**Background**

A state plant-protection service treats orchards, wet fields and locust breeding ground that tractors cannot enter. It needs a battery-powered spraying drone which two people can take out on a pickup and work from a field edge all day. The service buys by tender and keeps its aircraft for ten years, so wearing parts must be in common trade sizes.

**Goals**

- Carry and spray 30 L (30 kg) a flight.
- Spray at least 7 L/min through standard flat-fan tips on the 11/16 thread, with the rotors' wash driving the droplets into the crop.
- Fly for 10 minutes from full load, with a fifth of the charge left.
- Land under control after any one rotor drive fails at full load.
- Hold its height over the crop, sense obstacles on all four sides while leaning by up to 15 degrees, and give the pilot a view ahead.
- Fold, unfold and change batteries by hand, without tools.

**Constraints**

- Take-off mass at most 85 kg.
- At most 3.7 m across in flight, measured over everything that turns.
- Stowed: within 1.6 m by 1.6 m, and 0.9 m high.
- Filling opening at least 70 mm wide, so that a gloved operator can pour from a can.
- Tank drains take the G3/8 fittings of the service's rinsing trailers.
- Batteries suit its 51.8 V (nominal) chargers.
- Work in air up to 35 °C, in dust and spray, with a daily rinse.
- Withstand a 3 g landing at full load.
- 250 aircraft a year.
- Works cost about 15,000 dollars without batteries.

## Design

## What has to be lifted

I plan on 45 kg with batteries and 30 kg of liquid: 75 kg, or 736 N. Three cases size the structure:

- **Hover:** 736 / 8 = 92 N a rotor.
- **Full thrust:** 216 N a rotor, taken as the structural load.
- **Hard landing:** 85 × 3 × 9.81 = 2,500 N on the skids, at the heaviest take-off allowed.

## Why eight rotors on four forks

| Choice | Taken | Weighed, and why it loses |
|---|---|---|
| Rotors | eight, side by side | Four: at 85 kg each hovers at 208 N, and losing one brings the aircraft down. Four coaxial pairs: the lower rotors work in the upper ones' wash and need more power. |
| Arms | four roots, each forking into two | Eight straight arms: eight sockets round a crowded body, and about 920 mm to fold instead of 670. |
| Liquid | two 15 L tanks, fore and aft of the batteries | One 30 L tank: it takes the middle, and pushes the batteries outward or upward. |
| Arm lock | screwed collar with a cone | A latch: quicker, but wear at its hook becomes play at the motor. |
| Tips | a two-tip bar under each rotor | A long boom: one more thing to fold, and much of it outside the wash. |

The fork centres lie 605 mm out on the diagonals, with arms of 705 mm at 41 degrees to each side. That puts the rotors about 1,228 mm from the middle. Propellers of 880 mm then pass with 45 mm between tips at the closest, and the aircraft is 3.14 m wide, or 3.34 m over opposite rotors.

If one pump stops, a full tank (15 kg, about 235 mm off centre) makes 35 N m. The two foremost and two rearmost rotors correct that with about 8 N each.

## Losing a drive

Neighbouring rotors turn opposite ways, and opposite ones turn the same way. If one fails and its opposite were stopped, the two left of that hand would have to give 184 N each at 75 kg to balance torque, and the other four 92 N. The motor gives 8 N m at its peak, which is about 200 N at 4,400 rpm. That leaves 8 % to spare at 75 kg and nothing at 82 kg, and 85 kg would take 208 N. So the controller is set to keep the opposite rotor running at every load. With 100 N from it at 85 kg, the other two of its hand give (834 / 2 − 100) / 2 = 159 N each, and the other four 104 N, give or take 35 N to stay level. That is still above what the motors bear for long, so the aircraft has to land at once.

## Arms that fold but do not rattle

The arm is a 40 × 37 mm carbon tube. At the knuckle's mouth full thrust bends it with 216 × 0.604 = 130 N m; over 1,680 mm³ that is 78 MPa. Aluminium of the same size would add about 1 kg over eight arms.

A knuckle bonded to the tube turns on an M5 bolt. The fork has half a shell on the tube's inner side, and the knuckle has the other half. A threaded collar closes both, so the hinge bolt is out of the flight load. Its 15 degree cone draws them onto the tube. The 3.2 mm of travel left takes up 2 × 3.2 × tan 15 = 1.7 mm on the diameter, for wear and casting scatter. The price is nine turns a collar.

On each side of the body one arm folds by 100 degrees, then the other by 83, outside it. The blades lie back along the arms. The outer motors end 621 mm from the middle; with 47 mm to the blade pivot and about 34 mm of blade, the square is 1.40 m.

## Roots and body

At full thrust the aircraft pulls 1,728 / 75 = 23 m/s² against its own mass. The 2 kg or so at each arm's end uses up 46 N, which leaves 170 N. Two arms at 832 mm bend the root with 283 N m. The root is an octagonal aluminium tube, 50 mm across flats with a 1.6 mm wall: about 3,200 mm³, so 90 MPa. Its flats keep the fork level. A wedge under a ring nut removes play at the socket.

The socket hands this moment to the frame's floor and to the deck, about 75 mm apart, with 3.8 kN each. What holes and fatigue make of the root's 90 MPa, and whether hot, wet nylon bears the 3.8 kN, still has to be worked out. Frame and deck are ribbed mouldings; two extruded side beams join front to rear and house the power boards. Each moulding serves front and rear, turned round, so the cost aim gets one mould for two places.

## Drive and propeller

At hover with some margin, 100 N, the motor needs about 4 N m at 3,100 rpm, or 1.3 kW at the shaft and 27 A. It drives the propeller directly. Two 6001 bearings carry the shaft, and the lower one takes the lift.

The finned plate under the motor cools the speed controller. With the mount it sheds about 53 W at an estimated 0.5 K/W: 27 K over the air, or 62 °C on a 35 °C day.

A blade of 104 g with its centre about 0.19 m out pulls 4.2 kN at 4,400 rpm. Its root is therefore solid, 15 mm thick and moulded round an aluminium bush. Both pivot sleeves stand in bored seats of a top plate, which ties the two pulls together.

## Tank to tips

Each tank drains through a strainer, a 12 mm hose and a flow meter to its own 5 L/min pump. From there 8 mm hose runs along the roots, and 6 mm hose drops to the bars. Sixteen 015 tips pass 0.5 L/min each at 2.2 bar: 8 L/min. A diaphragm valve in each bar stops drips. The bars turn by hand, for spraying and for stowing.

## Supply, leads and sensing

Two 14-cell packs of 30 Ah stand side by side, each on its own board; tie cables join the boards, so one pack can feed all eight drives for a quick landing. Motor leads run inside roots and arms, with waves that give the length folding takes. The hoses hang in a loop past each hinge.

Four radars tilt by 20 degrees either way on servos. A 110 g radar 36 mm ahead of its axis asks 0.04 N m; the servo is rated at 0.15. A fifth radar looks down at the crop, and a camera on a front leg looks ahead.

## How the pieces are made

| Pieces | Material | Process |
|---|---|---|
| Frame, deck, battery well, sockets, collars, nozzle bodies | PA6-GF30 | injection moulding |
| Forks, knuckles, mounts, hubs, base plates | aluminium A380 | die casting, then drilling or milling |
| Tanks | HDPE | rotational moulding |
| Filler caps, outlets | PP | injection moulding, threads turned |
| Side beams; roots | aluminium 6063-T6; 6061-T6 | extrusion |
| Legs, bar tubes | aluminium 6061-T6 | tube bending |
| Shafts | stainless steel 303 | turning |
| Blades | PA6-GF30 | moulded over bushes |
| Radar holders; root wedges, camera parts | ASA; PA12 | printing |
| Pump plates | phenolic laminate | cutting |

The castings run from 1,000 to 2,000 a year, which pays for dies; they need draft, and stock on bearing faces. At 500 tanks a year, rotational moulding needs a far cheaper mould than blow moulding. Its neck may stray by 1 %, so the cap's thread has 0.8 mm of play a side.

Stators, magnet rings, bearings, controllers, pumps, packs, radars, carbon tubes, fittings and tips are bought.

## Assembly and repair

Boards slide into the beams, and the beams drop into the frames. Then come battery well, sockets, landing gear and pumps; roots, avionics, forks and arms; drives, bars, radars and leads. Decks and lids close the bay before tanks, packs and propellers go on.

In the field a pack comes out after one buckle and one plug. A drive leaves its arm after four clamp screws and one push-in hose, but its lead runs in one piece to the power board, so tank and deck must come off to unplug it.

## Against the brief

| Target | Verdict |
|---|---|
| 30 L | met: two tanks of 15 L |
| 7 L/min, 11/16 tips | 8 L/min on paper; the pumps' flow at 2.2 bar to be tested |
| 10 min, a fifth left | met on paper: 60 Ah × 0.8 / 220 A = 13 min; to be flown |
| One drive lost | to be tested; with the opposite rotor kept running, a fifth of thrust in hand at 85 kg |
| Obstacles, height, view | 20 degrees of tilt; sensing to be tested |
| Folding and batteries by hand | no tools needed: nine turns a collar, one buckle and one plug a pack. How tight a collar must be to hold its arm has to be worked out, and tried by hand |
| 85 kg | 75 kg planned, but the pieces may add up to about 82 kg; to be weighed |
| 3.7 m in flight | met: 3.34 m |
| Stowed size | met: 1.40 m square against 1.6 m, 0.79 m high against 0.9 m |
| 70 mm opening | met: 80 mm |
| G3/8, 51.8 V | met: each drain has a G3/8 port, free once its hose fitting is screwed out; 14 cells × 3.7 V = 51.8 V |
| 35 °C, dust, rinsing | not shown: 62 °C is an estimate for the controllers' plates alone. Controllers, windings, boards and packs have to be checked against their makers' limits; sealing to be tested |
| 3 g landing | not shown: stresses in legs and their sockets to be worked out, then tested |
| 250 a year | processes chosen for it |
| Trade sizes | partly missed: bearings, O-rings, hose fittings and tips are; blades and valve diaphragms are our own. Before release the hubs must take trade blades that make a folding propeller of at most 880 mm, and the bars' valves a trade diaphragm. Pivots, gap and stops have to be worked out from the chosen blades' roots, seat and cap from the diaphragm; thrust and opening pressure then have to be measured |
| 15,000 dollars | not costed, and needs a priced parts list; shared moulds and rotomoulded tanks serve it |
| Ten years' use | open: fatigue of blades, arms and roots to be calculated, wear of collars and plugs to be tested |

Weak spots, all still open:

- Our blades, and later the trade blades, need a spin test: in their hub, behind a shield and a fifth above their top speed (for ours 1.2 × 4,400 = 5,280 rpm), before anyone stands near a running rotor.
- Frame, deck and battery well have sharp inside corners that want radii before tooling.
- The moulds of frame and leg sockets have steep shut-offs, and the filler cap's gate lies close to its gasket. Before tooling the shut-offs need more draft, and the gate a place clear of the sealing face.
- There is no stop button: the radio disarms the drives, and pulling both plugs isolates the packs. Nobody can reach those plugs past turning rotors, so before release the drives need a second stop, worked from outside the rotors and independent of that radio, whose own failure cannot bring the aircraft down. Its receiver, a place where its aerial hears past tanks and packs, and the way it acts on all eight drives have still to be worked out.

The model below doesn't have these changes yet: its hubs are for our own blades and its valves for our own diaphragms, and it lacks the second stop and the changes to the mouldings.

design.py (build123d, millimetres) builds the pieces and their assembly, and ends with product, the parts list, where each made piece names the folder of its shop programs. Its other words: bodies: what moves as one, the first standing still; joins: how the copies of a body hold; joints: a tree, each at 0 in the pose drawn; stops: copies that meet at the end of a range; cables: drawn only; order: each copy with the way it comes from, and how far; show: about six seconds of the product at work; carries: the load of its use; yearly: how many are made in a year; spec: the ratings, loads, sizes and flows of such a product; drives: what moves each axis; tools: tool points with their payload; balances: it walks, flies, swims or balances. Part 1 of 5:

FILE: design.py
"""Eight-rotor crop sprayer, 30 L: two tanks, two batteries, four forked roots, eight folding arms, sixteen nozzles."""
import math

from build123d import *


ADD, CUT, KEEP = Mode.ADD, Mode.SUBTRACT, Mode.INTERSECT
ON, UNDER = (Align.CENTER, Align.CENTER, Align.MIN), (Align.CENTER, Align.CENTER, Align.MAX)
UP, DOWN = (0, 0, 1), (0, 0, -1)
SIDES = (1, -1)
WALL, DRAFT, LEAST_DRAFT, PLAY = 3, 1, 0.55, 0.1
CLEAR = {3: 3.4, 4: 4.5, 5: 5.5, 6: 6.6}
PILOT = {2.2: 1.7, 2.9: 2.3, 4.2: 3.3}
RIDGE_PITCH, RIDGE_TOP = 5, 1.2  # the coarse thread of the arm locks, the tank's neck and its spout
LOCK_FORM, TANK_FORM = (1.5, 0.4), (2.1, 0.8)  # its height, and its play a side; the rotomoulded neck may stray by 1 %, or 0.47 a side
RIDGE_START, RELIEF = 10, 7  # from the floor of the nut

# Skeleton. The nose points to -y; the rear half is the front half turned about z.
ROOT_ANGLES = (-45, 45, 135, 225)
CORNER_R, ROOT_Z, RISE = 305, 514, 1.5
FORK_X, SPREAD, ARM = 300, 41, 705
PIN_S, PIN_T = 34, 30
FOLD = {1: 83, -1: 100}  # each hand to its own stop: on every side of the body one arm stows inside the other
STOW_HUB = {1: 13, -1: 6}  # the stowed blades point outward by so much, clear of the cover and of each other
ROTOR_POSE = (40, 70, 130, 175, 110, 20, 35, 15)  # each hub's heading, from +x
BAR_POSE = (0, 55, 0, 0, 0, 0, 0, 0)  # each bar is aimed by hand

# Frame, deck, side beams, battery well
FRAME_Z, FRAME_H = 474, 83
RIM_Z = FRAME_Z + FRAME_H
TAPE_W, TAPE_T, DECK_LIFT = 3, 1.5, 1  # the deck stands on pads and squeezes a foam tape by a third
DECK_Z = RIM_Z + DECK_LIFT
FRAME_HALF = [(0, -95), (128, -95), (128, -68), (252, -68), (252, -150), (244, -187), (187, -244), (160, -283), (88, -342), (0, -342)]
TANK_Y, BAY_W, BAY_L, BAY_R, BAY_WALL = -215, 268, 151, 33, 2.4
NOTCH_W, NOTCH_Z = 72, 4
EAR_X, EAR_Y, EAR_Z, EAR_T, EAR_R = (-52, -20), 38, -2.5, 4, 8.5  # root socket bolts
LIMITER_D, LIMITER_HEAD, CORNER_NUT_D = 8, (16, 1.5), 9  # each bolt clamps its limiter on its nut; their flanges hold the nylon, with 11 MPa in a 3 g landing
KEY_X, KEY_T, KEY_W, KEYS = -6.7, 3.8, 7.4, (-19.5, -6.5, 6.5, 19.5)  # the deck takes the root socket's thrust on four keys
KEY_DRAFT, KEY_H, DECK_PLAY = 3, 7, 1.2  # the deck is pushed against the beams' ends and has play elsewhere; epoxy, cast against the waxed socket, fills it at each key
WEB_T, WEB_H, LIP_T = 2, 8, 2.4  # a web behind each key leads it to the beam's end; depth under the deck
SILL_X, SILL_H = -15.8, 6  # the floor takes the root socket's pull on a sill
DECK_SCREWS = [(s * x, y) for x, y in ((238, -135), (157, -255), (45, -322), (44, -109)) for s in SIDES]
MODULE_X, MODULE_Y, MODULE_Z, MODULE_PITCH = (0, 88, -88), -118, 14, 62  # avionics bay
MODULE_SOCKETS = (-20, -10, 0, 10, 20)
SIDE_PORT, NOSE_PORT, WEEP = (200, -128, 14), (62, -327, 10), (232, -160, 2.5)  # x, y, size: ways out for the sensors' leads, and for water
SIDE_LEADS = {"radar": (2.5, 0, 5), "servo": (-3, 0, 3)}  # x, y, size in the grommet
HOOD_FOOT = [(152, -101), (232, -101), (232, -186), (184, -238), (148, -238)]
HOOD_RIDGE = [(202, -107), (209, -107), (199, -216), (196, -223), (191, -223)]
HOOD_H, HOOD_FALL = 71, 9
BEAM_X, BEAM_W, BEAM_H, BEAM_L, BEAM_T = 190, 112, 80, 236, 1.6
BEAM_LAND, BEAM_SCREW_X, BEAM_SCREW_Y, FLOOR_SCREW_Y = 5, 40, 93, (80, 106)
BUSH_D, BUSH_BORE, BUSH_FLANGE, BUSH_L = 9, 6.4, (13, 1), WALL + DECK_LIFT  # each beam screw clamps a metal bush, not the nylon, and floats in it
HATCH_W, HATCH_L, HATCH_R, END_NOTCH_Y = 64, 108, 8, 74  # windows in the beam's top, under its lid and under the decks
LID_W, LID_L, LID_T, LID_GASKET, LID_GAP = 110, 132, 2, 1, 0.8  # the gasket is squeezed by a fifth
LID_SCREWS = [(sx * BEAM_SCREW_X, sy * 58) for sx in SIDES for sy in SIDES] + [(-BEAM_SCREW_X, 0)]
BOARD_W, BOARD_L, BOARD_T, BOARD_Z = 108.2, 237, 1.6, 30
OUTLETS = [(x, s * 72) for s in (-1, 1) for x in (-36, -13)]  # motor sockets on the board
THROTTLES = [(x, s * 42) for s in (-1, 1) for x in (-27, -13)]
POSTS = {"VBAT": (20, 44), "GND": (20, -44)}  # the pack's M6 terminals, 88 apart
TIES = [(19, s * 80) for s in (-1, 1)]  # the tie cables have both poles in one shrouded, keyed plug
POST_PINS, PIN_PITCH, PIN_HOLE = 5, 2.54, 1.5  # each is pressed in with five rows of five pins
FUSES = {"MODULE_IN": (7, -27), "PUMP_IN": (18, -22)}
PLUG_PINS, PLUG_PITCH, PLUG_L = 20, 10.9, 44  # the pins lie behind the plug's middle
TAPS = {"trunk": (-27, 19), "radar": (-16, 27), "servo": (-16, 11),  # small sockets under the lid; these three on both halves of the board
        "module": (-4, -26), "terrain": (-5, 28), "level": (6, 33), "meter": (6, 20), "pack": (17, 24), "pump": (27, 4)}
HOLDER_X, HOLDER_PITCH, LEAD_HOLE, HOLDER_FOOT = BEAM_SCREW_X, 64, 20, (28, 76, 4)
PACK_SOCKET, HOLDER_PLAY = (46.2, 20.2), 0.25  # the socket's body, glued on the floor of the printed holder's window, and its play a side
HOLDER_ROOM, HOLDER_LEADS = (18, 34, 3), [(0, 4.3, 8), (0, -4.3, 8), (-6, 0, 3)]  # potted round the pack's leads: x, y, size
BEAM_PORT = (2, 0, 20)  # x, y, size: the way down through board and floor
BEAM_LEADS = {"pump": (-4.5, 0, 5), "meter": (0, -5, 3), "level": (0, 5, 4), "terrain": (4.5, 0, 5)}
WELL_W, WELL_L, WELL_H, WELL_T, WELL_RIB = 251, 189, 84, 2.5, 31
PACK_W, PACK_L, PACK_H, PACK_X = 120, 182, 350, 62
PACK_PLAY, STRAP_W, STRAP_T = 0.3, 25, 1.2  # guide ribs and a strap hold each pack
TERRAIN_DROP = 7  # the terrain radar hangs on four cups under the well, their screws 4 mm below the packs

# Nose cover
COVER_Y, COVER_T = -360, 2
COVER_HALF = [(0, 463), (14, 463), (92, 468), (160, 481), (190, 500), (205, 622), (199, 634), (84, 616), (0, 618)]
COVER_CREASE = [(84, COVER_Y, 598), (92, COVER_Y, 468), (205, -266, 620)]
COVER_SCREWS = [(s * 76, z) for s in SIDES for z in (489, 543)]
COVER_NUT_D = 4.5
COVER_HOLES = [(s * 36, z) for s in SIDES for z in (493, 540)]

# Tank
TANK_W, TANK_L, TANK_R, TANK_Z, TANK_T, TANK_EDGE = 262, 145, 30, 243, 2.2, 10
SEAT_Z = DECK_Z + WALL
POCKET_W, POCKET_Y, POCKET_DRAFT, POCKETS = 178, -230, 3, ((335, 540), (586, 800))  # two hollows toward the packs bring it to 16 L at the brim
PANEL_X, PANEL = 197, [(-242, 590), (-90, 590), (-90, 682), (-242, 645)]  # the sunk panel in each shoulder
STRIPE_W, STRIPE_H, STRIPE_TOP = 40, 1.5, 470  # the raised band down each side
TROUGH_W = 96
LATCH_Y, LATCH_REACH, LATCH_W, LATCH_T = -108, 26, 16, 4  # a turn button over the upper hollow's floor
LATCH_Z = round(POCKETS[1][0] - (LATCH_Y - LATCH_REACH - POCKET_Y) * math.tan(math.radians(POCKET_DRAFT)), 1)
LEVEL_AT, LEVEL_D = (-80, TANK_Y, TANK_Z), 16
NECK_AT, NECK_LEAN, NECK_D, NECK_H = (0, -298, 720), 16, 93, 50
CAP_D, CAP_H, CAP_LOBES, MOUTH_D = 118, 30, 12, 80
GASKET, SEAL_GAP = (NECK_D + 4, MOUTH_D, 2.5), 2  # snaps behind the cap's thread; squeezed by a fifth
VENT_D, BILL_D, VENT_PORTS = 10, 4, (4, 3, 9)  # the bill draws 4 L/min at 5 m/s; count, size and radius of the ports under the umbrella
SPOUT_D, SPOUT_H, SPOUT_BORE, SUMP_D, SUMP_H = 40, 38, 24, 84, 12
OUTLET_H, OUTLET_WING, PORT_D, PORT_PITCH, PORT_L = 22, 31, 16.66, 1.337, 11  # G3/8
FEET = [(sx * 80, TANK_Y + sy * 47) for sx in SIDES for sy in SIDES]
FOOT_W, FOOT_L, FOOT_H, INSERT_D = 52, 26, 46, 9.5
RETURN_AT, ROOF_SLOPE = (-150, 60), 21

# Roots
ROOT_AF, ROOT_T, ROOT_R, ROOT_LAND = 50, 1.6, 7, 4
SOCKET_D, SOCKET_IN, SOCKET_SCREWS = 61, 75, (-62, -28)
PANEL_FACE, SOCKET_MOUTH = 1.5, 17
RING_X, RING_D, RING_L, RING_THREAD, RING_PITCH, RING_RIBS = 4, 78, 19, 64, 2, 48
WEDGE_D, WEDGE_L, WEDGE_ANGLE, WEDGE_SLIT = 57.6, 12, 8, 2  # the ring nut drives a slit wedge between socket and tube; size at the mouth
ROOT_PLAY, LEAD_IN = 0.2, 0.8
BUNG_X, BUNG_T, ROOT_LEADS = -45, 12, {1: (8, 0, 9.5), -1: (-8, 0, 9.5), "aerial": (0, 12, 3)}  # y, z, size in the foam bung
FORK_BACK, FORK_STOP, FORK_SCREWS, FORK_TOP, FORK_GAP = -95, -28, (-83, -40), 25, 21
FORK_SKIN, FORK_LAND, FORK_DRAFT = 55, 11, 0.65  # four lands centre the root tube, and epoxy fills the draft between them
FORK_BOSS, FORK_GATE = 31, -61
POST_X, POST_PITCH, POST_D, POST_H, DISC_D, DISC_H = 14, 42, 30, 33, 72, 13
AERIAL_HOLE, AERIAL_SLEEVE = 10, (9.6, 4.5)  # post and whip line the fork's hole for their leads; size and length
TEE_AT, TEE_RUN = (-14, 26), (-12, 12, -16)
ROOT_TIE_X, ARM_TIE_S, STOW_BAND_S = 125, 345, 328
HOSE_SAG, DEEP_SAG = (125, 60), (145, 70)  # of the loop past each hinge, at its bottom and on its way up; deeper where the arm folds back furthest from its tee's outlet
STOW_BAND = (14, 58, 1.2, 5)  # radius and drop of its lower end, thickness, width

# Folding joint, along the arm from the fork's centre
SHOULDER_S, CRADLE_S, KNUCKLE_S = 44, 89, 101
BARREL_R, BARREL_HALF, HEEL_R, BARREL_BORE = 7, 20.35, 12.5, 5.3
BARREL_GROOVES, GROOVE_R, WEB_CORE = (-14, -7, 0, 7, 14), 5.6, (42.4, 24, 6.2)  # s, t, size of the core that makes the web a box
HINGE_SHIM = (14, 5.3, 1)  # keeps aluminium off aluminium; chosen at assembly, in steps of 0.05, to go in tight between barrel and lug
HINGE_WASHER, HINGE_DISC = (15, 5.3, 1.2), (15, 5.2, 0.7, 0.8)  # two nested discs, 1.1 free, pinch the barrel with 1.1 kN: 3 N m, which holds an arm on a 15 degree slope
LOCK_D, LOCK_TURNS, LOCK_DEEP = 49.6, 9, 32
CONE_S, CONE_ANGLE, GRIP_R = 81.8, 15, 22.05  # the collar's cone draws cradle and knuckle onto the tube; its bore over the O-ring
TAKE_UP = 3.2  # the tight collar stands off the web and the O-ring by so much: 1.7 on the cone's diameter
COLLAR_S, COLLAR_L, COLLAR_D, COLLAR_RIBS, COLLAR_KNURL = 51, 59, 58, 24, 48
TUBE_D, TUBE_T, TUBE_S, TUBE_L = 40, 1.5, 48, 600
TUBE_KEY, TUBE_PEG = (8, 4), (-80, 5)  # a key in the knuckle (length, width) and a peg in the mount (place, size) set each motor upright
CORD = 2.5

# Rotor drive: z = 0 on the arm tube's axis
CAN_D, CUP_Z, CUP_TOP, CUP_T, CUP_WALL = 104, -12, 12, 2.5, 1.7
CAST_STOCK = 0.4
TOWER_D, TOWER_TOP, STACK_Z, STACK_H, STATOR_D, SLOTS, POLES = 36, 40, 21, 16, 96, 36, 42
BEARING_D, BEARING_W, SHAFT_D, BEARING_Z = 28, 8, 12, (10, 32)  # two 6001 C3
BALL_TRACK, BALL_ROW = 20, 4.76
RING_Z, BELL_Z, BELL_TOP, SPIGOT_D, VENTS = 13, 46, 54, 100, 12
BELL_T, BELL_INSIDE, VENT_H = 2, 48, 4
BEARING_SEAT, JOURNAL = BEARING_D + 0.02, SHAFT_D + 0.005  # H7 and k5: the lower bearing is bonded and takes the lift, the upper one slides on a wave spring
WAVE, WAVE_H, WAVE_FREE = (27.6, 23, 0.3), 2, 3.3  # 65 N as fitted, and half a millimetre to spare either way
SPACER_D, GUIDE_D, GUIDE_Z = 16, 16.8, 24  # a web in the tower keeps the spacer in line with the shaft
SPACER_L = BEARING_Z[1] - BEARING_Z[0] - BEARING_W  # between the inner rings, so that no press force goes through the balls
HEAD_D, HEAD_H, SHAFT_Z, CLIP_GROOVE = 15, 2, 6, 11.5
SHAFT_BORE, SHAFT_HOLLOW = 7, 44
SHIM_T = 0.3  # chosen at assembly to fill the room under the inner rings
CLIP_Z = BEARING_Z[0] - SHIM_T
NECK_X, NECK_END, NECK_R, SPLIT = -54, -112, 22.6, 0.5
SADDLE_WINDOWS = (-68, -92)
CHEEK_X, CHEEK_Y, CHEEK_FLARE = (-82, -50), 24, (-36, 36)  # the neck's cheeks deepen from the ears to the cup's rim, and flare into it
CLAMP_SCREWS, CLAMP_EAR = [(x, s * 28) for x in (-88, -103) for s in SIDES], 7
BASE_SCREWS = [(sx * 31, sy * 31) for sx in SIDES for sy in SIDES]
BASE_T, PHASE_AT, LAMP_X = 1.5, (34, 0), -68
FINS, FIN_T, FIN_H, FIN_TIP, FIN_RING = 32, 1.5, 9, 3.5, 25  # 150 cm2 in the rotor's wash; with the mount, 0.5 K/W for the controller's 28 W and 25 W from the stator
FLANGE_SCREWS, FLANGE_T = [(s * 20.5, 0) for s in SIDES] + [(0, s * 20.5) for s in SIDES], 6.5
HUB_SCREWS, HUB_EAR = [(sx * 13, sy * 13) for sx in SIDES for sy in SIDES], 5
PIVOT_X, HUB_H, HUB_END, EYE_R, NECK_HALF, WASHER_T, HUB_PLATE_T = 47, 13, 15, 17.6, 18.3, 1, 3
PIVOT_D, EYE_BORE = 12, 12.2  # the sleeve that the bolt clamps between hub and top plate
SLEEVE_SEAT, SEAT_DEPTH, SEAT_LEAD = PIVOT_D + 0.05, 1.5, 0.3  # both sleeves bear in bored seats of the top plate, which ties the blades' pulls together
HUB_PAD, HUB_PILOT = (25, 0.5), HEAD_D + 0.02  # seat, pilot and blade pads are milled true to each other
BLADE_T, NECK_T = 15, 5.7  # the solid root bears a pull of 4.2 kN at 4400 rpm; the two blades of a rotor are paired by weight, within 0.1 g
EYE_BUSH, BUSH_COLLAR = 23.6, (24.6, 3)  # moulded in; size and width of the collar that anchors it
BLADE_DISC = (25, 12.2, 0.7, 1)  # 1.6 free: it presses the blade with 540 N, for 1 N m of friction
GATE_FLAT = 0.3 - EYE_R
HUB_GAP = BLADE_T + 2 * WASHER_T + BLADE_DISC[3]
HUB_TOP = BELL_TOP + HUB_H
BLADE_Z = HUB_TOP + WASHER_T + BLADE_T / 2
# from the pivot: station, chord, pitch angle, thickness, part of the chord ahead of the pivot line
BLADE = [(13, 35.6, 0, 5.7, 0.5), (30, 40, 1, 5.9, 0.5), (52, 51, 11, 5.9, 0.45), (82, 70, 17, 5.6, 0.4), (122, 78, 15, 4.9, 0.38), (190, 70, 11, 4, 0.38),
         (265, 57, 8.5, 3.2, 0.38), (335, 43, 7, 2.5, 0.38), (375, 31, 6, 2.1, 0.3), (393, 16, 6, 1.8, 0.1)]

# Nozzle bar
DISH_Z, DROP_D, DROP_T, DROP_Z, BAR_Z = CUP_Z - BASE_T, 20, 1.5, -18, -170
FLANGE_Z = DISH_Z - FIN_H
TEE_TOP, TEE_ARM, SOCKET_L, SET_SCREW = 14, 45, 20, 9
DROP_L = DROP_Z - BAR_Z - TEE_TOP
HOSE_SLOT = (-100, -78, 8)  # from, to, width
BALL_D, BALL_Z, SWIVEL_RING, SWIVEL_Z = 3, 5, (14, 1.5), 12  # the bar turns on two balls under the ear clamp, and an O-ring keeps its aim; heights in the drop tube
RAMP_L, RAMP_ANGLE, RAMP_R, RAMP_BLEND = 2, 15, 0.2, 2  # the drop tube's lead-in for that ring (ISO 3601-2), rounded at its rim and into the bore
RAMP_D = DROP_D - 2 * DROP_T + 2 * RAMP_L * math.tan(math.radians(RAMP_ANGLE))
BAR_D, BAR_T, BAR_STRAIGHT, BAR_DROOP, BAR_BEND = 16, 1, 38, 4, 80
ELBOW_L, TIP_Z, TIP_THREAD, TIP_PITCH, TIP_GRIP = 66, -32, 17.5, 1.6, 8
VALVE_Z, VALVE_D, VALVE_PITCH, VALVE_RIM, DIAPHRAGM_D, DIAPHRAGM_T, VALVE_GAP = -28, 24, 1.5, 10.5, 23.5, 1.2, 1
CARTRIDGE_D, CARTRIDGE_L = 10, 12  # push-in cartridge for 6 mm hose
SPRING_D, SPRING_WIRE, SPRING_L, SPRING_FREE = 9, 0.8, 13.5, 17.5  # opens at 0.7 bar
PLUNGER_D, PLUNGER_T, PLUNGER_STEM, PLUNGER_BORE, VALVE_LIFT = 10, 2.5, 7, 4, 2  # the head presses the diaphragm on the whole seat; the stem guides the spring and ends the lift
VALVE_POCKET = PLUNGER_T + SPRING_L

# Landing gear
TRACK, SKID_Z, SKID_CORNER, LEG_OUT, LEG_FORE = 700, 27.5, 483, 21.5, 33.4
LEG_D, LEG_T, LEG_BEND, LEG_TOP, LEG_GRIP, LEG_FLANGE, LEG_SCREW = 25, 1.5, 70, 456, 55, 5, 40
SLEEVE_D, SLEEVE_L, SLEEVE_Y = 55, 215, 217
BRACE_D, BRACE_Z, SIDE_BRACE_X, CROSS_END, CROSS_MOUTH = 20, 284, 213, 199, 168
BOND, LEG_PIN = 0.2, 32  # the braces are bonded in their sockets; a screw in the leg sets each clamp's height and heading
CAMERA_Z, CAMERA_AT, DAMPER_PITCH, DAMPER_L = 385, (213, -272, 388), 42, 12

# Pumps
PLATE_W, PLATE_H, PLATE_T, PLATE_Z = 196, 124, 2.5, 14
SADDLE_Y, SADDLE_SCREWS = 76, [(sy * 13, sz * 16) for sy in SIDES for sz in SIDES]
PUMP_SCREWS = [(sy * 43, z) for sy in SIDES for z in (-22, 44)]
PUMP_AXIS, PUMP_D, PUMP_LOW, PUMP_NECK, PUMP_TOP, PORT_AT = 40, 62, -52, 18, 92, (66, 56)
BYPASS_L = 30
METER_SCREWS = [(s * 20, 68) for s in SIDES]

# Radars: u is the way that the radar looks
RADAR_X, RADAR_TURN, BAND_W, BAND_EAR = 50, 45, 14, 34
BAND_PEG = ((RADAR_X, 0, ROOT_AF / 2), DOWN, 5, ROOT_LAND)  # locates the band on the root
SERVO_U, SERVO_Z, HORN_V, HORN_PITCH, SERVO_EARS, TILT = 34, -75, -14, 14, (-19.2, 8.6), 20
TRUNNION_V, TRUNNION_D, TRUNNION_L = 41, 6, 4  # a second bearing behind the radar's middle takes its weight off the servo
HORN_SCREWS = (HORN_PITCH / 2, 0, -HORN_PITCH / 2)
RADAR_U, RADAR_V, RADAR_W, RADAR_H, RADAR_T, CRADLE_T = 27, 36, 116, 66, 18, 2.1
RADAR_HOLES = [(sv * 52, sz * 24) for sv in SIDES for sz in SIDES]
RADAR_SCREWS = [(RADAR_V + v, z) for v, z in RADAR_HOLES]


# ---------------------------------------------------------------- sketches and features

def outline(points, radius=0, inset=0, plane=Plane.XY):
    """A polygon with rounded corners, drawn in by inset."""
    with BuildSketch(mode=Mode.PRIVATE) as flat:
        with BuildLine():
            Polyline(*points, close=True)
        make_face()
        if inset:
            offset(amount=-inset, kind=Kind.INTERSECTION)
        if radius:
            fillet(flat.vertices(), radius)
    return plane * flat.face()


def oblong(w, l, radius=0, at=(0, 0), plane=Plane.XY):
    return outline([(at[0] + sx * w / 2, at[1] + sy * l / 2) for sx, sy in ((1, 1), (-1, 1), (-1, -1), (1, -1))], radius, plane=plane)


def octagon(flats, x=0, radius=ROOT_R):
    """The root tube's section, across x."""
    corner = flats / 2 / math.cos(math.pi / 8)
    return outline([(corner * math.cos(a), corner * math.sin(a)) for a in (math.pi / 8 + k * math.pi / 4 for k in range(8))], radius, plane=Plane.YZ.offset(x))


def whole(half):
    """A symmetric outline from its right half, which starts and ends on the middle line."""
    points = half + [(-x, y) for x, y in half[-2:0:-1]]
    return [p for k, p in enumerate(points) if p[0] or p[1] != points[k - 1][1]]


def prism(face, way, draft=DRAFT):
    """The face drawn out along way, narrowing by the draft."""
    way = Vector(way)
    body = Solid.extrude(face, way)
    if not draft:
        return body
    sides = [f for f in body.faces() if abs(f.normal_at().dot(way.normalized())) < 0.5]
    return body.draft(sides, Plane(face.center(), z_dir=way), draft)


def level(z):
    return Plane.XY.offset(z)


def rod(at, way, d, length, draft=0):
    """A round boss or hole that starts at a point and narrows by the draft."""
    plane = Plane(at, z_dir=way)
    return Solid.make_cone(d / 2, d / 2 - length * math.tan(math.radians(draft)), length, plane) if draft else Solid.make_cylinder(d / 2, length, plane)


def turned(profile, axis=Axis.Z):
    """A body of revolution from (radius, height) points."""
    plane = Plane.XZ if axis == Axis.Z else Plane.YX
    return Solid.revolve(outline(profile, plane=plane), 360, axis)


def lead_in(at, way, d, size=LEAD_IN):
    """The chamfer at the mouth of a bore that runs along way."""
    return rod(at, way, d + 2 * size, size, 45)


def block(x, y, z):
    return Solid.make_box(x[1] - x[0], y[1] - y[0], z[1] - z[0], Plane((x[0], y[0], z[0])))


def rib(a, b, z, high, thick=2.4):
    a, b = Vector(a), Vector(b)
    side = (b - a).normalized().cross(Vector(UP)) * thick / 2
    return prism(outline([tuple(p)[:2] for p in (a + side, b + side, b - side, a - side)], plane=level(z)), (0, 0, high), 0.6)


def facet(a, b, c, inside):
    """The plane through three points, facing away from inside."""
    normal = (Vector(b) - Vector(a)).cross(Vector(c) - Vector(a))
    return Plane(a, z_dir=normal if normal.dot(Vector(a) - Vector(inside)) > 0 else -normal)


def faceted(planes, inset=0):
    """The convex body behind the planes and their mirror images in x."""
    with BuildPart(mode=Mode.PRIVATE) as body:
        add(block((-400, 400), (-500, 0), (400, 900)))
        for p in planes:
            for s in SIDES if abs(p.z_dir.X) > 1e-6 else (1,):
                at, way = p.origin - p.z_dir * inset, p.z_dir
                split(bisect_by=Plane((s * at.X, at.Y, at.Z), z_dir=(s * way.X, way.Y, way.Z)), keep=Keep.BOTTOM)
    return body.solid()


def seat(at, way=UP):
    """Where a screw or fitting sits, its head toward way."""
    return Plane(at, z_dir=way).location


def polar(count, solid, axis=Axis.Z, start=0):
    return [solid.rotate(axis, start + k * 360 / count) for k in range(count)]


def ridge(d, start, turns, high, part=1):
    """A right-hand trapezoid thread on a core of diameter d, rising from start; part: of each turn."""
    r = d / 2
    section = [(r + u, start + s * (RIDGE_TOP / 2 + (high - u) * slope(30))) for u, s in ((-0.3, -1), (high, -1), (high, 1), (-0.3, 1))]
    turn = Solid.sweep(outline(section, plane=Plane.XZ), Edge.make_helix(RIDGE_PITCH, part * RIDGE_PITCH, r, (0, 0, start)), is_frenet=True)
    return [Pos(0, 0, k * RIDGE_PITCH) * turn for k in range(turns)]


def groove_start(play):
    """Where the nut's groove starts, from its floor: the nut is tight, so its play lies behind the bearing flank."""
    return round(RIDGE_START - RIDGE_PITCH - play * slope(30) + 0.1, 2)


def slope(degrees):
    return math.tan(math.radians(degrees))


def leg_point(z):
    """The middle of the right front leg at a height."""
    return Vector(TRACK / 2 - (z - SKID_Z) * slope(LEG_OUT), -SKID_CORNER + (z - SKID_Z) * slope(LEG_FORE), z)


LEG_UP = (leg_point(LEG_TOP) - leg_point(SKID_Z)).normalized()
LEG_SIDE = Vector(0, 1, 0).cross(LEG_UP).normalized()
LEG_END = Plane(leg_point(LEG_TOP), x_dir=LEG_SIDE, z_dir=LEG_UP)
CLAMP_PIN = Plane(leg_point(BRACE_Z) + LEG_UP * LEG_PIN, x_dir=LEG_SIDE, z_dir=LEG_UP.cross(LEG_SIDE))
NECK = Pos(NECK_AT) * Rot(NECK_LEAN, 0, 0)
FILLER, SPOUT = NECK * Pos(0, 0, NECK_H + SEAL_GAP), Pos(0, TANK_Y, TANK_Z - SPOUT_H - SEAL_GAP)  # the floors of their nuts
LOCK = Plane((COLLAR_S, 0, 0), x_dir=DOWN, z_dir=(1, 0, 0)).location  # the collar's mouth, as the knuckle sees it
CORNERS = [Rot(0, 0, a) * Pos(CORNER_R, 0, ROOT_Z) for a in ROOT_ANGLES]
EAR_BOLTS = [(x, s * EAR_Y) for x in EAR_X for s in SIDES]
DECK_BOLTS = [(s * (BEAM_X + t * BEAM_SCREW_X), -BEAM_SCREW_Y) for s in SIDES for t in SIDES]
FLOOR_BOLTS, WELL_BOLTS = ([(s * (BEAM_X + t * BEAM_SCREW_X), -y) for s in SIDES for y in FLOOR_SCREW_Y] for t in SIDES)
HOLDER_SCREWS = [(HOLDER_X, s * HOLDER_PITCH / 2) for s in SIDES]
RETURN = NECK * Pos(RETURN_AT[0], RETURN_AT[1], (RETURN_AT[0] + 55) * slope(ROOF_SLOPE)) * Rot(0, -ROOF_SLOPE, 0)


# ---------------------------------------------------------------- body

def frame_bay(grow=0):
    """The tank's way through the frame."""
    grow += FRAME_H * slope(DRAFT)
    return prism(oblong(BAY_W + 2 * grow, BAY_L + 2 * grow, BAY_R + grow, (0, TANK_Y)), (0, 0, FRAME_H))


def frame_room():
    """The inside of the frame, with the mouths for side beams and root sockets."""
    mouth = FRAME_HALF[2][1]
    with BuildPart() as room:
        add(prism(outline([(x, y + 10 * (y == mouth)) for x, y in whole(FRAME_HALF)], 2, WALL, level(FRAME_H)), (0, 0, WALL - FRAME_H)))
        add(frame_bay(BAY_WALL), mode=CUT)
        for a in ROOT_ANGLES[::3]:
            add(Rot(0, 0, a) * prism(oblong(24, NOTCH_W, at=(CORNER_R + 2, 0), plane=level(FRAME_H)), (0, 0, NOTCH_Z - FRAME_H)))
    return room.part


def make_frame(drilled=True):
    bolts = [tuple((c * Pos(p)).position)[:2] for c in CORNERS[::3] for p in EAR_BOLTS]
    stop, nose, ledge = -BEAM_L / 2 - 1.7, FRAME_HALF[-1][1], DECK_Z - WEB_H - FRAME_Z
    with BuildPart() as room:  # ribs and bosses
        add(frame_room())
        add([rod((x, y, 0), UP, 14, FRAME_H, DRAFT) for x, y in DECK_SCREWS], mode=CUT)
        add([rod((x + s * MODULE_PITCH / 2, MODULE_Y, 0), UP, 7.5, MODULE_Z, DRAFT) for x in MODULE_X for s in SIDES], mode=CUT)
        add([rib((-130, MODULE_Y), (130, MODULE_Y), 0, MODULE_Z - 2)] + [rib((x, -90), (x, -145), 0, MODULE_Z - 2) for x in (-104, -72, -14, 14, 72, 104)], mode=CUT)
        add([rib((-110, -312), (110, -312), 0, 30)] + [rib((x, -285), (x, nose - 5), 0, 60, 2.8) for x in (-20, 20)], mode=CUT)
        for s in SIDES:
            add([rib((s * a, stop), (s * b, stop), 0, BOARD_Z + 6) for a, b in ((125, 143), (232, 260))] + [rib((s * 242, -135), (s * 260, -135), 0, ledge - 1, 3.4)], mode=CUT)
            add([rib((s * 100, -280), (s * 125, -320), 0, 50, 2.8), rib((s * 130, -240), (s * 185, -252), 0, 20)], mode=CUT)
            add([rib((s * 130, -228), (s * 142, -228), 0, ledge, 3.4), rib((s * 40, -286), (s * 40, -299), 0, ledge, 3.4)], mode=CUT)  # the deck's lip stands on these under the tank
        for a in ROOT_ANGLES[::3]:
            sill = [rib((SILL_X, -29), (SILL_X, 29), 0, WALL + SILL_H, KEY_T)] + [rib((SILL_X, y), (-8, y), 0, WALL + SILL_H - 1) for y in (-24, 0, 24)]
            add([Rot(0, 0, a) * Pos(CORNER_R, 0) * r for r in sill], mode=CUT)
    with BuildPart() as frame:
        add(prism(outline(whole(FRAME_HALF), 3, plane=level(FRAME_H)), (0, 0, -FRAME_H)))
        add(frame_bay(), mode=CUT)
        add(room.part, mode=CUT)
        add([rod((x, y, 0), UP, LIMITER_D + 0.2, WALL) for x, y in bolts], mode=CUT)
        add([rod((x, y, 0), UP, 8.6, FRAME_H - 19, DRAFT) for x, y in DECK_SCREWS], mode=CUT)
        with Locations(*[(x, y, FRAME_H) for x, y in DECK_SCREWS]):
            Hole(PILOT[4.2] / 2, 16)
        with Locations(*[(x + s * MODULE_PITCH / 2, MODULE_Y, MODULE_Z) for x in MODULE_X for s in SIDES]):
            Hole(PILOT[2.9] / 2, 11)
        add([rod((x, y, 0), DOWN, 16, BUSH_L - WALL, 10) for x, y in FLOOR_BOLTS])
        add([rod((x, y, WALL), DOWN, BUSH_D, BUSH_L) for x, y in FLOOR_BOLTS + WELL_BOLTS], mode=CUT)
        add([rod((x, y, 0), UP, d, WALL) for x, y, d in [NOSE_PORT] + [(s * x, y, d) for x, y, d in (SIDE_PORT, WEEP) for s in SIDES]], mode=CUT)
        if drilled:
            add([rod(at, way, d, depth) for at, way, d, depth in frame_holes()], mode=CUT)
    return frame.part


def nose_face(z):
    """The y of the frame's front wall at a height above the floor."""
    return FRAME_HALF[-1][1] + (RIM_Z - z) * slope(DRAFT)


def frame_holes():
    """Seats for the cover's nuts."""
    return [((x, nose_face(z) - 0.1, z - FRAME_Z), (0, 1, 0), COVER_NUT_D, WALL + 1) for x, z in COVER_SCREWS]


def make_bush(length, d=BUSH_D + 0.08, head=BUSH_FLANGE, bore=BUSH_BORE):
    r, (flange, thick) = d / 2, head
    with BuildPart() as bush:  # z = 0 under its flange
        add(turned([(bore / 2, -length), (r - 0.4, -length), (r, 0.4 - length), (r, 0), (flange / 2, 0), (flange / 2, thick), (bore / 2, thick)]))
    return bush.part


def make_deck_seal():
    with BuildPart() as tape:  # along the frame's rim, over the beams and the root sockets
        extrude(outline(whole(FRAME_HALF), 3), TAPE_T, dir=UP)
        extrude(outline(whole(FRAME_HALF), 2, TAPE_W), TAPE_T, dir=UP, mode=CUT)
    return tape.part


def bay_outline(grow, plane=Plane.XY):
    return oblong(BAY_W + 2 * grow, BAY_L + 2 * grow, BAY_R + grow, (0, TANK_Y), plane)


def make_bay_seal():
    with BuildPart() as tape:
        extrude(bay_outline(TAPE_W), TAPE_T, dir=UP)
        extrude(bay_outline(0), TAPE_T, dir=UP, mode=CUT)
    return tape.part


def make_beam_seal():
    """Sealant between the frame's mouth and the beam, as the beam sees it."""
    (inner, mouth), (outer, _) = FRAME_HALF[2:4]
    with BuildPart() as bead:
        add(prism(oblong(outer - inner - 2 * WALL, 8, at=(0, mouth - 2), plane=level(BEAM_H)), (0, 0, -BEAM_H - 2)))
        extrude(outline(beam_section()[0], plane=Plane.XZ), BEAM_L / 2, both=True, mode=CUT)
        add(block((-BEAM_W, BEAM_W), (-BEAM_L, mouth - BEAM_H * slope(DRAFT)), (-WALL, 0)), mode=CUT)
    return bead.part


def hood(inset=0):
    """The shoulder that guides the tank into its bay."""
    with BuildPart() as body:
        rings = [outline(HOOD_FOOT, plane=level(WALL)), outline(HOOD_RIDGE, plane=level(HOOD_H))]
        if inset:
            rings = [outline(HOOD_FOOT, inset=inset, plane=level(0)), outline(HOOD_RIDGE, inset=1.5, plane=level(HOOD_H - 7))]
        loft(rings, ruled=True)
        split(bisect_by=Plane((0, HOOD_RIDGE[0][1], HOOD_H - 1 - 3 * inset), z_dir=(0, -slope(HOOD_FALL / 3), 1)), keep=Keep.BOTTOM)
    return body.part


def deck_webs():
    """In line with the root, from its keys inward: up to the hood's roof, and WEB_H under the deck."""
    thick = WEB_T + 2 * (HOOD_H + WEB_H) * slope(LEAST_DRAFT)
    return [Rot(0, 0, ROOT_ANGLES[0]) * prism(oblong(160, thick, at=(CORNER_R + KEY_X - 80, y), plane=level(HOOD_H)), (0, 0, -HOOD_H - WEB_H), LEAST_DRAFT) for y in KEYS]


def deck_key(y=0):
    """As the corner sees it, from the deck's underside."""
    return prism(oblong(KEY_T, KEY_W, at=(KEY_X, y)), (0, 0, -WEB_H), KEY_DRAFT)


def make_key_shim():
    top = DECK_Z - ROOT_Z
    with BuildPart() as shim:
        add(block((KEY_X, -2), (0.5 - KEY_W / 2, KEY_W / 2 - 0.5), (top - WEB_H, top - WEB_H + KEY_H)))
        add([Pos(0, 0, top) * deck_key(), Rot(0, -RISE, 0) * socket_panel()], mode=CUT)
    return shim.part


def make_deck():
    end, lip, down = -BEAM_L / 2 - PLAY, TAPE_W + DECK_PLAY, (0, 0, -WEB_H)
    with BuildPart() as hollow:
        add(hood(1.5))
        add(deck_webs(), mode=CUT)
    with BuildPart() as ribs:
        add(deck_webs())
        add(prism(oblong(200, 200, at=(BEAM_X, end - 101)), down), mode=KEEP)
        add([Rot(0, 0, ROOT_ANGLES[0]) * Pos(CORNER_R, 0) * deck_key(y) for y in KEYS])
        add([prism(oblong(b - a, KEY_T, at=((a + b) / 2, end - KEY_T / 2)), down, 0.3) for a, b in ((-1, 153), (231, 246))])  # shoulders on the beam's end
        add(prism(outline([(end + 1, 4 - WEB_H), (end + 1, -WEB_H - 1), (end - 1.5, -WEB_H - 1)], plane=Plane.YZ.offset(-2)), (250, 0, 0), 0), mode=CUT)  # their lead-in
    with BuildPart() as under:
        add([ribs.part, ribs.part.mirror(Plane.YZ), prism(bay_outline(lip + LIP_T), down, 0.5)])
        add(prism(bay_outline(lip), down, -0.5), mode=CUT)
    with BuildPart() as deck:
        extrude(outline(whole(FRAME_HALF), 3), WALL, dir=UP)
        extrude(bay_outline(0), WALL, dir=UP, mode=CUT)
        add([hood(), hood().mirror(Plane.YZ), rod((0, LATCH_Y, 0), UP, 14, LATCH_Z - DECK_Z, DRAFT)])
        add([hollow.part, hollow.part.mirror(Plane.YZ)], mode=CUT)
        add([under.part] + [rod((x, y, 0), DOWN, d, DECK_LIFT) for points, d in ((DECK_SCREWS, 10), (DECK_BOLTS, 15)) for x, y in points])
        add([rod((x, y, WALL), DOWN, d, BUSH_L) for points, d in ((DECK_SCREWS, CLEAR[5]), (DECK_BOLTS, BUSH_D)) for x, y in points], mode=CUT)
        add([rod((0, LATCH_Y, LATCH_Z - DECK_Z), DOWN, 6, 9.5), rod((0, LATCH_Y, 0), UP, 7, LATCH_Z - DECK_Z - 12.5, DRAFT)], mode=CUT)
    return deck.part


def beam_section():
    """Outside and inside of the side beam: lands for the screws, slots for the board."""
    x, t = BEAM_W / 2 - BEAM_T, BEAM_T
    land = [(BEAM_SCREW_X + u, v) for u, v in ((-7.5, t), (-6, BEAM_LAND), (6, BEAM_LAND), (7.5, t))] + [(x, t)]
    low, high = BOARD_Z - 0.15, BOARD_Z + BOARD_T + 0.15
    right = [*land, (x, low - 2), (x - 3, low - 2), (x - 3, low), (x, low), (x, high), (x - 3, high), (x - 3, high + 2), (x, high + 2),
             *[(u, BEAM_H - v) for u, v in land[::-1]]]
    outer = [(BEAM_W / 2 - 1, 0), (BEAM_W / 2, 1), (BEAM_W / 2, BEAM_H - 1), (BEAM_W / 2 - 1, BEAM_H)]
    return [half + [(-u, v) for u, v in half[::-1]] for half in (outer, right)]


def beam_holes():
    """(at, way, size, depth, tapped)"""
    rows = [(0, UP, y) for y in FLOOR_SCREW_Y] + [(BEAM_H, DOWN, BEAM_SCREW_Y)]
    ends = [((s * BEAM_SCREW_X, t * y, z), way, 5, BEAM_LAND, True) for z, way, y in rows for s in SIDES for t in SIDES]
    return ends + [((x, y, BEAM_H), DOWN, 4, BEAM_LAND, True) for x, y in LID_SCREWS + HOLDER_SCREWS] + [((*BEAM_PORT[:2], 0), UP, BEAM_PORT[2], BEAM_T, False)]


def hatch():
    """The window under the lid, with a bay for the pack's leads."""
    x, y, reach, half = HATCH_W / 2, HATCH_L / 2, HOLDER_X + LEAD_HOLE / 2 + 0.5, LEAD_HOLE / 2 + 0.5
    return outline([(-x, -y), (x, -y), (x, -half), (reach, -half), (reach, half), (x, half), (x, y), (-x, y)], HATCH_R)


def end_notch(side):
    """Lets a hand down to the plugs of motors and ties."""
    return oblong(HATCH_W, BEAM_L / 2 + 2 * HATCH_R - END_NOTCH_Y, HATCH_R, (0, side * (BEAM_L / 2 + 2 * HATCH_R + END_NOTCH_Y) / 2))


def make_side_beam():
    outer, inner = beam_section()
    with BuildPart() as beam:
        extrude(outline(outer, plane=Plane.XZ), BEAM_L / 2, both=True)
        extrude(outline(inner, plane=Plane.XZ), BEAM_L / 2, both=True, mode=CUT)
        add([rod(at, way, d, depth) for at, way, d, depth, _ in beam_holes()], mode=CUT)
        for window in (hatch(), end_notch(1), end_notch(-1)):
            extrude(level(BEAM_H) * window, BEAM_LAND, dir=DOWN, mode=CUT)
    return beam.part


def lid_face(opening):
    with BuildSketch(mode=Mode.PRIVATE) as flat:
        RectangleRounded(LID_W, LID_L, 5)
        add(opening, mode=CUT)
        with Locations(*LID_SCREWS, *HOLDER_SCREWS):
            Circle(CLEAR[4] / 2, mode=CUT)
    return flat.face()


def make_beam_lid():
    with BuildPart() as lid:
        extrude(lid_face(Pos(HOLDER_X, 0) * Face(Wire.make_circle(LEAD_HOLE / 2))), LID_T, dir=UP)
    return lid.part


def make_lid_gasket():
    with BuildPart() as gasket:
        extrude(lid_face(hatch()), LID_GASKET, dir=UP)
    return gasket.part


def board_outline():
    """Its cut corners find the beam's slots."""
    x, y = BOARD_W / 2, BOARD_L / 2
    return [(sx * u, sy * v) for sx, sy in ((1, 1), (-1, 1), (-1, -1), (1, -1)) for u, v in [(x, y - 1.5), (x - 1.5, y)][::sx * sy]]


def make_power_board():
    with BuildPart() as board:
        extrude(outline(board_outline()), BOARD_T, dir=UP)
        with Locations(BEAM_PORT[:2]):
            Hole(BEAM_PORT[2] / 2)
        with Locations(*[(x + s * PLUG_PITCH / 2, y - math.copysign(PLUG_PINS, y)) for x, y in OUTLETS + TIES for s in SIDES]):
            Hole(1.9)
        with Locations(*POSTS.values()), GridLocations(PIN_PITCH, PIN_PITCH, POST_PINS, POST_PINS):
            Hole(PIN_HOLE / 2)
        with Locations(*FUSES.values()):
            Hole(1.2)
    return board.part


def make_motor_plug():
    with BuildPart() as plug:  # XT90; the lead leaves at +y; both halves as one piece
        extrude(outline([(-10.5, 0), (7.5, 0), (10.5, 3), (10.5, 7.4), (7.5, 10.4), (-10.5, 10.4)], plane=Plane.XZ), PLUG_L / 2, both=True)
    return plug.part


def make_socket_holder():
    with BuildPart() as holder:
        extrude(oblong(*HOLDER_FOOT), 4, dir=UP)
        add(prism(oblong(26, 46, 3, plane=level(4)), (0, 0, 20), 4))
        extrude(oblong(56, 28, 3, (0, 36), Plane.YZ), 12, both=True)
        extrude(oblong(*(size + 2 * HOLDER_PLAY for size in PACK_SOCKET), 1, (0, 36 + HOLDER_PLAY), Plane.YZ), 12, both=True, mode=CUT)
        extrude(oblong(*HOLDER_ROOM, plane=level(2)), 25, dir=UP, mode=CUT)
        add(rod((0, 0, 0), DOWN, LEAD_HOLE - 0.4, LID_GAP + LID_T + 1))  # lines the hole for the leads
        add(rod((0, 0, 2), DOWN, LEAD_HOLE - 3, BEAM_LAND + 3), mode=CUT)
        add([block((-12, 12), (s * 28 - 1.2, s * 28 + 1.2), (z, z + 2)) for s in SIDES for z in (29, 35, 41)], mode=CUT)
        add([rod((0, s * HOLDER_PITCH / 2, 0), UP, CLEAR[4], 4) for s in SIDES], mode=CUT)
    return holder.part


def holder_gasket_face():
    with BuildSketch(mode=Mode.PRIVATE) as flat:
        RectangleRounded(*HOLDER_FOOT)
        Circle(LEAD_HOLE / 2, mode=CUT)
        with Locations(*[(0, s * HOLDER_PITCH / 2) for s in SIDES]):
            Circle(2, mode=CUT)
    return flat.face()

def make_holder_gasket():
    with BuildPart() as gasket:  # it seals the lead hole and both screws
        extrude(holder_gasket_face(), LID_GASKET, dir=UP)
    return gasket.part


def make_holder_potting():
    with BuildPart() as potting:
        extrude(oblong(*HOLDER_ROOM, plane=level(2)), 23.8, dir=UP)
        add([rod((x, y, 0), UP, d, 26) for x, y, d in HOLDER_LEADS], mode=CUT)
    return potting.part


def make_battery_socket():
    with BuildPart() as socket:  # the pack's plug, which pulls out, and the socket as one piece
        extrude(oblong(*PACK_SOCKET, 1, (0, 36), Plane.YZ.offset(11)), 44, dir=(-1, 0, 0))
        for z in (31, 41):
            extrude(oblong(36, 6, 2.5, (0, z), Plane.YZ.offset(11)), 1.5, dir=(1, 0, 0))
    return socket.part


def make_battery_well():
    floor, guide = -WELL_H - WELL_T, (0, 0, WELL_H - 6)
    side, end = PACK_X + PACK_W / 2 + PACK_PLAY, PACK_L / 2 + PACK_PLAY
    with BuildPart() as well:
        extrude(oblong(2 * (BEAM_X - BEAM_SCREW_X) + 20, WELL_L + 15, 8), WALL, dir=DOWN)
        for s in SIDES:
            extrude(oblong(24, 2 * FLOOR_SCREW_Y[1] + 18, 8, (s * (BEAM_X - BEAM_SCREW_X - 2), 0)), WALL, dir=DOWN)
        add(prism(oblong(WELL_W + 2 * WELL_T, WELL_L + 2 * WELL_T, 8.5), (0, 0, floor)))
        for s in SIDES:
            add([rib((s * (WELL_W / 2 - 4), k * WELL_RIB), (s * (WELL_W / 2 + 6), k * WELL_RIB), -1, 1 - WELL_H, 3.2) for k in (-2.5, -1.5, -0.5, 0.5, 1.5, 2.5)])
        add(prism(oblong(WELL_W, WELL_L, 6), (0, 0, -WELL_H)), mode=CUT)
        add(prism(oblong(3.2, WELL_L + 1.6, plane=level(-WELL_H)), (0, 0, WELL_H - 0.5), LEAST_DRAFT))  # the divider keeps a single pack upright
        for s in SIDES:
            add([prism(oblong(3.8, 3, at=(s * (side + 1.9), t * 2 * WELL_RIB), plane=level(-WELL_H)), guide, LEAST_DRAFT) for t in SIDES])
            add([prism(oblong(3, 3.8, at=(s * PACK_X + u * 38, t * (end + 1.9)), plane=level(-WELL_H)), guide, LEAST_DRAFT) for t in SIDES for u in SIDES])
            add([block((s * PACK_X - STRAP_W / 2 - 1, s * PACK_X + STRAP_W / 2 + 1), (t * PACK_L / 2 - 2, t * PACK_L / 2 + 2), (floor, -WELL_H)) for t in SIDES], mode=CUT)
        add([rod((x, y, floor), DOWN, 12.2, TERRAIN_DROP, 2) for y, x in RADAR_HOLES])
        add([hole for y, x in RADAR_HOLES for hole in (rod((x, y, -WELL_H), DOWN, 7, TERRAIN_DROP, 2), rod((x, y, -WELL_H), DOWN, CLEAR[3], TERRAIN_DROP + WELL_T))], mode=CUT)
        add([rod((x, t * y, 0), DOWN, BUSH_D + 0.5, WALL) for x, y in WELL_BOLTS for t in SIDES], mode=CUT)
        add([prism(oblong(76, 72, 10, (s * 73, t * 42), level(-WELL_H)), (0, 0, -WELL_T)) for s in SIDES for t in SIDES], mode=CUT)  # the packs stand on the rims of four windows
    return well.part


def make_pack_strap():
    """Over the pack and under the well's floor; z = 0 under the pack."""
    with BuildPart() as strap:
        for grow, mode in ((STRAP_T, ADD), (0, CUT)):
            with BuildSketch(Plane.YZ) as loop:
                with Locations((0, (PACK_H - WELL_T) / 2)):
                    Rectangle(PACK_L + 2 * grow, PACK_H + WELL_T + 2 * grow)
                fillet(loop.vertices().group_by(Axis.Y)[-1], 6 + grow)
                fillet(loop.vertices().group_by(Axis.Y)[0], 2 + grow)
            extrude(amount=STRAP_W / 2, both=True, mode=mode)
        extrude(oblong(STRAP_W + 7, 36, 3, (0, 62), level(PACK_H + STRAP_T)), 9, dir=UP)  # cam buckle
    return strap.part


def make_battery():
    with BuildPart() as pack:
        Box(PACK_W, PACK_L, PACK_H, align=ON)
        fillet(pack.edges(), 6)
        extrude(oblong(70, 110, 10, plane=level(PACK_H)), 32, dir=DOWN, mode=CUT)  # grip
        add(rod((0, -56, PACK_H - 10), (0, 1, 0), 16, 112))
    return pack.part


def make_grommet(hole, wall, leads=()):
    """Slit to the side, so that it closes round leads that have their plugs; leads: (x, y, size)."""
    r = hole / 2
    with BuildPart() as grommet:
        add(turned([(0, -1.5), (r + 1, -1.5), (r + 1.8, 0), (r, 0), (r, wall), (r + 1, wall), (r - 0.4, wall + 1.5), (0, wall + 1.5)]))
        for x, y, d in leads:
            add(rod((x, y, -1.5), UP, d, wall + 3), mode=CUT)
    return grommet.part


def make_module(high):
    with BuildPart() as module:  # avionics case
        extrude(oblong(MODULE_PITCH + 8, 12, 3), 2, dir=UP)
        extrude(oblong(52, 32, 3), high, dir=UP)
        chamfer(module.edges().group_by(Axis.Z)[-1], 1)
        add([block((x - 4, x + 4), (4, 9), (high - 3, high)) for x in MODULE_SOCKETS], mode=CUT)
        add([rod((s * MODULE_PITCH / 2, 0, 0), UP, 3.2, 2) for s in SIDES], mode=CUT)
    return module.part


def cover_body(inset=0):
    """All that lies behind the cover's facets."""
    top, low, side = COVER_CREASE
    inside, brow = (0, -200, 540), Vector(0, 10, 20)
    return faceted([facet(top, low, (0, COVER_Y, 500), inside), facet(top, low, side, inside),
                    facet(top, Vector(top) + brow, (0, COVER_Y, top[2]), inside), facet(top, side, Vector(top) + Vector(-5, 9, 20), inside)], inset)


def make_cover():
    with BuildPart() as cover:
        add(cover_body())
        add(cover_body(COVER_T), mode=CUT)
        extrude(outline(whole(COVER_HALF), 5, plane=Plane.XZ.offset(240)), 140, dir=(0, -1, 0), mode=KEEP)
        for x, z in COVER_SCREWS:
            deep = nose_face(z) - 0.1 - COVER_Y
            add(rod((x, COVER_Y + 1, z), (0, 1, 0), 18, deep - 1, 8))
            add([rod((x, COVER_Y, z), (0, 1, 0), 13.5, deep - 3, 8), rod((x, COVER_Y, z), (0, 1, 0), CLEAR[3], deep)], mode=CUT)
        add([rod((x, COVER_Y, z), (0, 1, 0), 3.2, COVER_T) for x, z in COVER_HOLES], mode=CUT)
    return cover.part


def tank_pocket(low, high, grow=0):
    """A hollow in the tank's back."""
    floor = oblong(POCKET_W + 2 * grow, high - low + 2 * grow, at=(0, (low + high) / 2), plane=Plane.XZ.offset(grow - POCKET_Y))
    with BuildPart() as pocket:
        add(prism(floor, (0, 170, 0), -POCKET_DRAFT))
        fillet(pocket.edges() - pocket.faces().sort_by(Axis.Y)[-1].edges(), TANK_EDGE + grow)
    return pocket.part


def tank_trough(grow=0):
    """Level behind the neck, so that the mould's rear half draws."""
    x, z = TROUGH_W / 2 + grow * slope(15), NECK_AT[2] - grow
    return prism(outline([(-x, z), (x, z), (x + 70, z + 70 * slope(30)), (-x - 70, z + 70 * slope(30))], plane=Plane.XZ.offset(400)), (0, 400 + POCKET_Y + 10, 0), 0)


def tank_panels(grow=0):
    """Sunk into both shoulders, with sloping edges."""
    right = prism(outline(PANEL, inset=-grow * slope(15), plane=Plane.YZ.offset(PANEL_X - grow)), (8, 0, 0), -60)
    return [right, right.mirror(Plane.YZ)]


def tank_body(inset=0):
    """The tank's outside, or with inset its inside."""
    inside, roof = (0, -220, 640), lambda x, y, w: (NECK * Pos(x, y, w)).position
    eave = -123 * slope(ROOF_SLOPE)
    planes = [facet(*points, inside) for points in (
        [(0, 0, SEAT_Z), (1, 0, SEAT_Z), (0, 1, SEAT_Z)], [(0, 0, 756), (1, 0, 756), (0, 1, 756)], [(202, 0, 0), (202, 1, 0), (202, 0, 1)],
        [(0, -103, 0), (1, -103, 0), (0, -103, 1)], [(0, -354, 0), (1, -354, 0), (0, -354, 1)], [(202, -255, 0), (85, -354, 0), (85, -354, 1)],
        [(146, -103, SEAT_Z), (140, -255, SEAT_Z), (202, -103, 638)], [(0, -128, SEAT_Z), (1, -128, SEAT_Z), (0, -103, 610)],
        [(0, -302, SEAT_Z), (1, -302, SEAT_Z), (0, -354, 646)], [(146, -272, SEAT_Z), (107, -305, SEAT_Z), (202, -255, 646)],
        [roof(0, 0, 0), roof(1, 0, 0), roof(0, 1, 0)], [roof(55, 0, 0), roof(55, 1, 0), roof(178, 0, eave)], [roof(178, 0, eave), roof(178, 1, eave), roof(202, 0, eave - 27)],
        [(85, -354, 672), (202, -255, 658), (62, -322, 716)])]
    with BuildPart() as shoulders:
        add(faceted(planes, TANK_EDGE))
        offset(amount=TANK_EDGE - inset, kind=Kind.ARC)
        add(tank_pocket(*POCKETS[1], inset), mode=CUT)
        fillet(shoulders.edges(Select.NEW), 6 - inset)
        add(tank_trough(inset), mode=CUT)
    with BuildPart() as body:
        extrude(oblong(TANK_W - 2 * inset, TANK_L - 2 * inset, TANK_R - inset, (0, TANK_Y), level(TANK_Z + inset)), SEAT_Z + 12 - TANK_Z, dir=UP)
        fillet(body.edges().group_by(Axis.Z)[0], TANK_EDGE - inset)
        add(shoulders.part)
        fillet([e for wire in body.faces().filter_by(Plane.XY).sort_by(Axis.Z)[1].inner_wires() for e in wire.edges()], 1 + inset)
        add(NECK * rod((0, 0, -30), UP, NECK_D - 2 * inset, 30 + NECK_H - inset))
        r, low = SPOUT_D / 2 - inset, inset - SPOUT_H
        add(Pos(0, TANK_Y, TANK_Z) * turned([(0, low), (r, low), (r, 0.6 * inset - SUMP_H), (SUMP_D / 2 - inset / 4, inset), (SUMP_D / 2 - inset / 4, 10), (0, 10)]))
        rims = body.edges().filter_by(GeomType.CIRCLE).sort_by(lambda e: e.arc_center.Z)
        fillet([rims[0], rims.filter_by(lambda e: abs(e.radius - NECK_D / 2 + inset) < 0.01)[-1]], 4.5 - inset)
        add(tank_panels(inset) + [tank_pocket(*POCKETS[0], inset)], mode=CUT)
        back = body.faces().filter_by(Plane.XZ).filter_by(lambda f: f.inner_wires()).sort_by(Axis.Y)[-1]
        fillet(back.inner_wires()[0].edges(), 6 - inset)
        low = TANK_Z + TANK_EDGE + 2
        add([prism(oblong(STRIPE_W, STRIPE_TOP - low, at=(TANK_Y, (STRIPE_TOP + low) / 2), plane=Plane.YZ.offset(s * (TANK_W / 2 - inset))), (s * STRIPE_H, 0, 0), 60) for s in SIDES])
        if not inset:
            add([mouth * turn for mouth, d in ((FILLER * Rot(180, 0, 0), NECK_D), (SPOUT, SPOUT_D)) for turn in ridge(d, RIDGE_START, 2, TANK_FORM[0])])
    return body.part


def tank_holes():
    feet = [((x, y, TANK_Z), UP, INSERT_D, TANK_T) for x, y in FEET]
    return feet + [(LEVEL_AT, UP, LEVEL_D, TANK_T), ((0, TANK_Y, TANK_Z - SPOUT_H), UP, SPOUT_BORE, TANK_T), (tuple(RETURN.position), tuple(-RETURN.z_axis.direction), 12, TANK_T + 0.5)]


def make_tank():
    with BuildPart() as tank:
        add(tank_body())
        add([tank_body(TANK_T), NECK * rod((0, 0, NECK_H), DOWN, MOUTH_D, 2 * TANK_T)], mode=CUT)
        add([rod(Vector(at) - Vector(way), way, d, depth + 2) for at, way, d, depth in tank_holes()], mode=CUT)
    return tank.part


def coarse_nut(d, form, deep, cut):
    """The room in a nut with the coarse thread, from its floor up: moulded plain, or bored, relieved and threaded."""
    high, play = form
    r = d / 2 + play
    if not cut:
        return [rod((0, 0, deep), DOWN, 2 * r - 0.4, deep, 0.6)]
    return [turned([(0, 0), (r + high + 0.1, 0), (r + high + 0.1, RELIEF), (r, RELIEF), (r, deep - 1), (r + 1, deep), (0, deep)]),
            *ridge(2 * r, groove_start(play), math.ceil(deep / RIDGE_PITCH), high)]


def make_filler_cap(cut=True):
    """z = 0 on the gasket."""
    low, r = WALL - CAP_H, NECK_D / 2
    with BuildPart() as cap:
        add(rod((0, 0, low), UP, CAP_D, CAP_H, 1.5))
        fillet(cap.edges().group_by(Axis.Z)[-1], 2.5)
        add(polar(CAP_LOBES, rod((CAP_D / 2 + 7, 0, WALL), DOWN, 20, CAP_H, 1)), mode=CUT)
        add(turned([(r + 5.1, low), (r + 5.5, 0), (r + 7.7, 0), (r + 8.3, low)]), mode=CUT)
        for room in coarse_nut(NECK_D, TANK_FORM, -low, cut):
            add(room.rotate(Axis.X, 180), mode=CUT)
        count, size, reach = VENT_PORTS
        add([rod((0, 0, 0), UP, VENT_D, WALL)] + polar(count, rod((reach, 0, 0), UP, size, WALL), start=45), mode=CUT)
    return cap.part


def make_relief_valve():
    r, bill, rim = VENT_D / 2, BILL_D / 2, VENT_PORTS[2] + 4
    with BuildPart() as valve:  # the umbrella lets air out, the bill lets it in; its lips are drawn open
        add(turned([(bill, -10), (bill + 0.6, -10), (r + 0.7, -1), (r + 0.7, 0), (r, 0), (r, WALL + 0.7), (rim - 2, WALL + 0.3), (rim - 1.5, WALL), (rim, WALL), (rim, WALL + 0.5), (r, WALL + 1.8), (3, WALL + 1.8), (3, -3)]))
    return valve.part


def make_ring(outer, inner, thick):
    with BuildPart() as ring:
        Cylinder(outer / 2, thick, align=ON)
        Hole(inner / 2)
    return ring.part
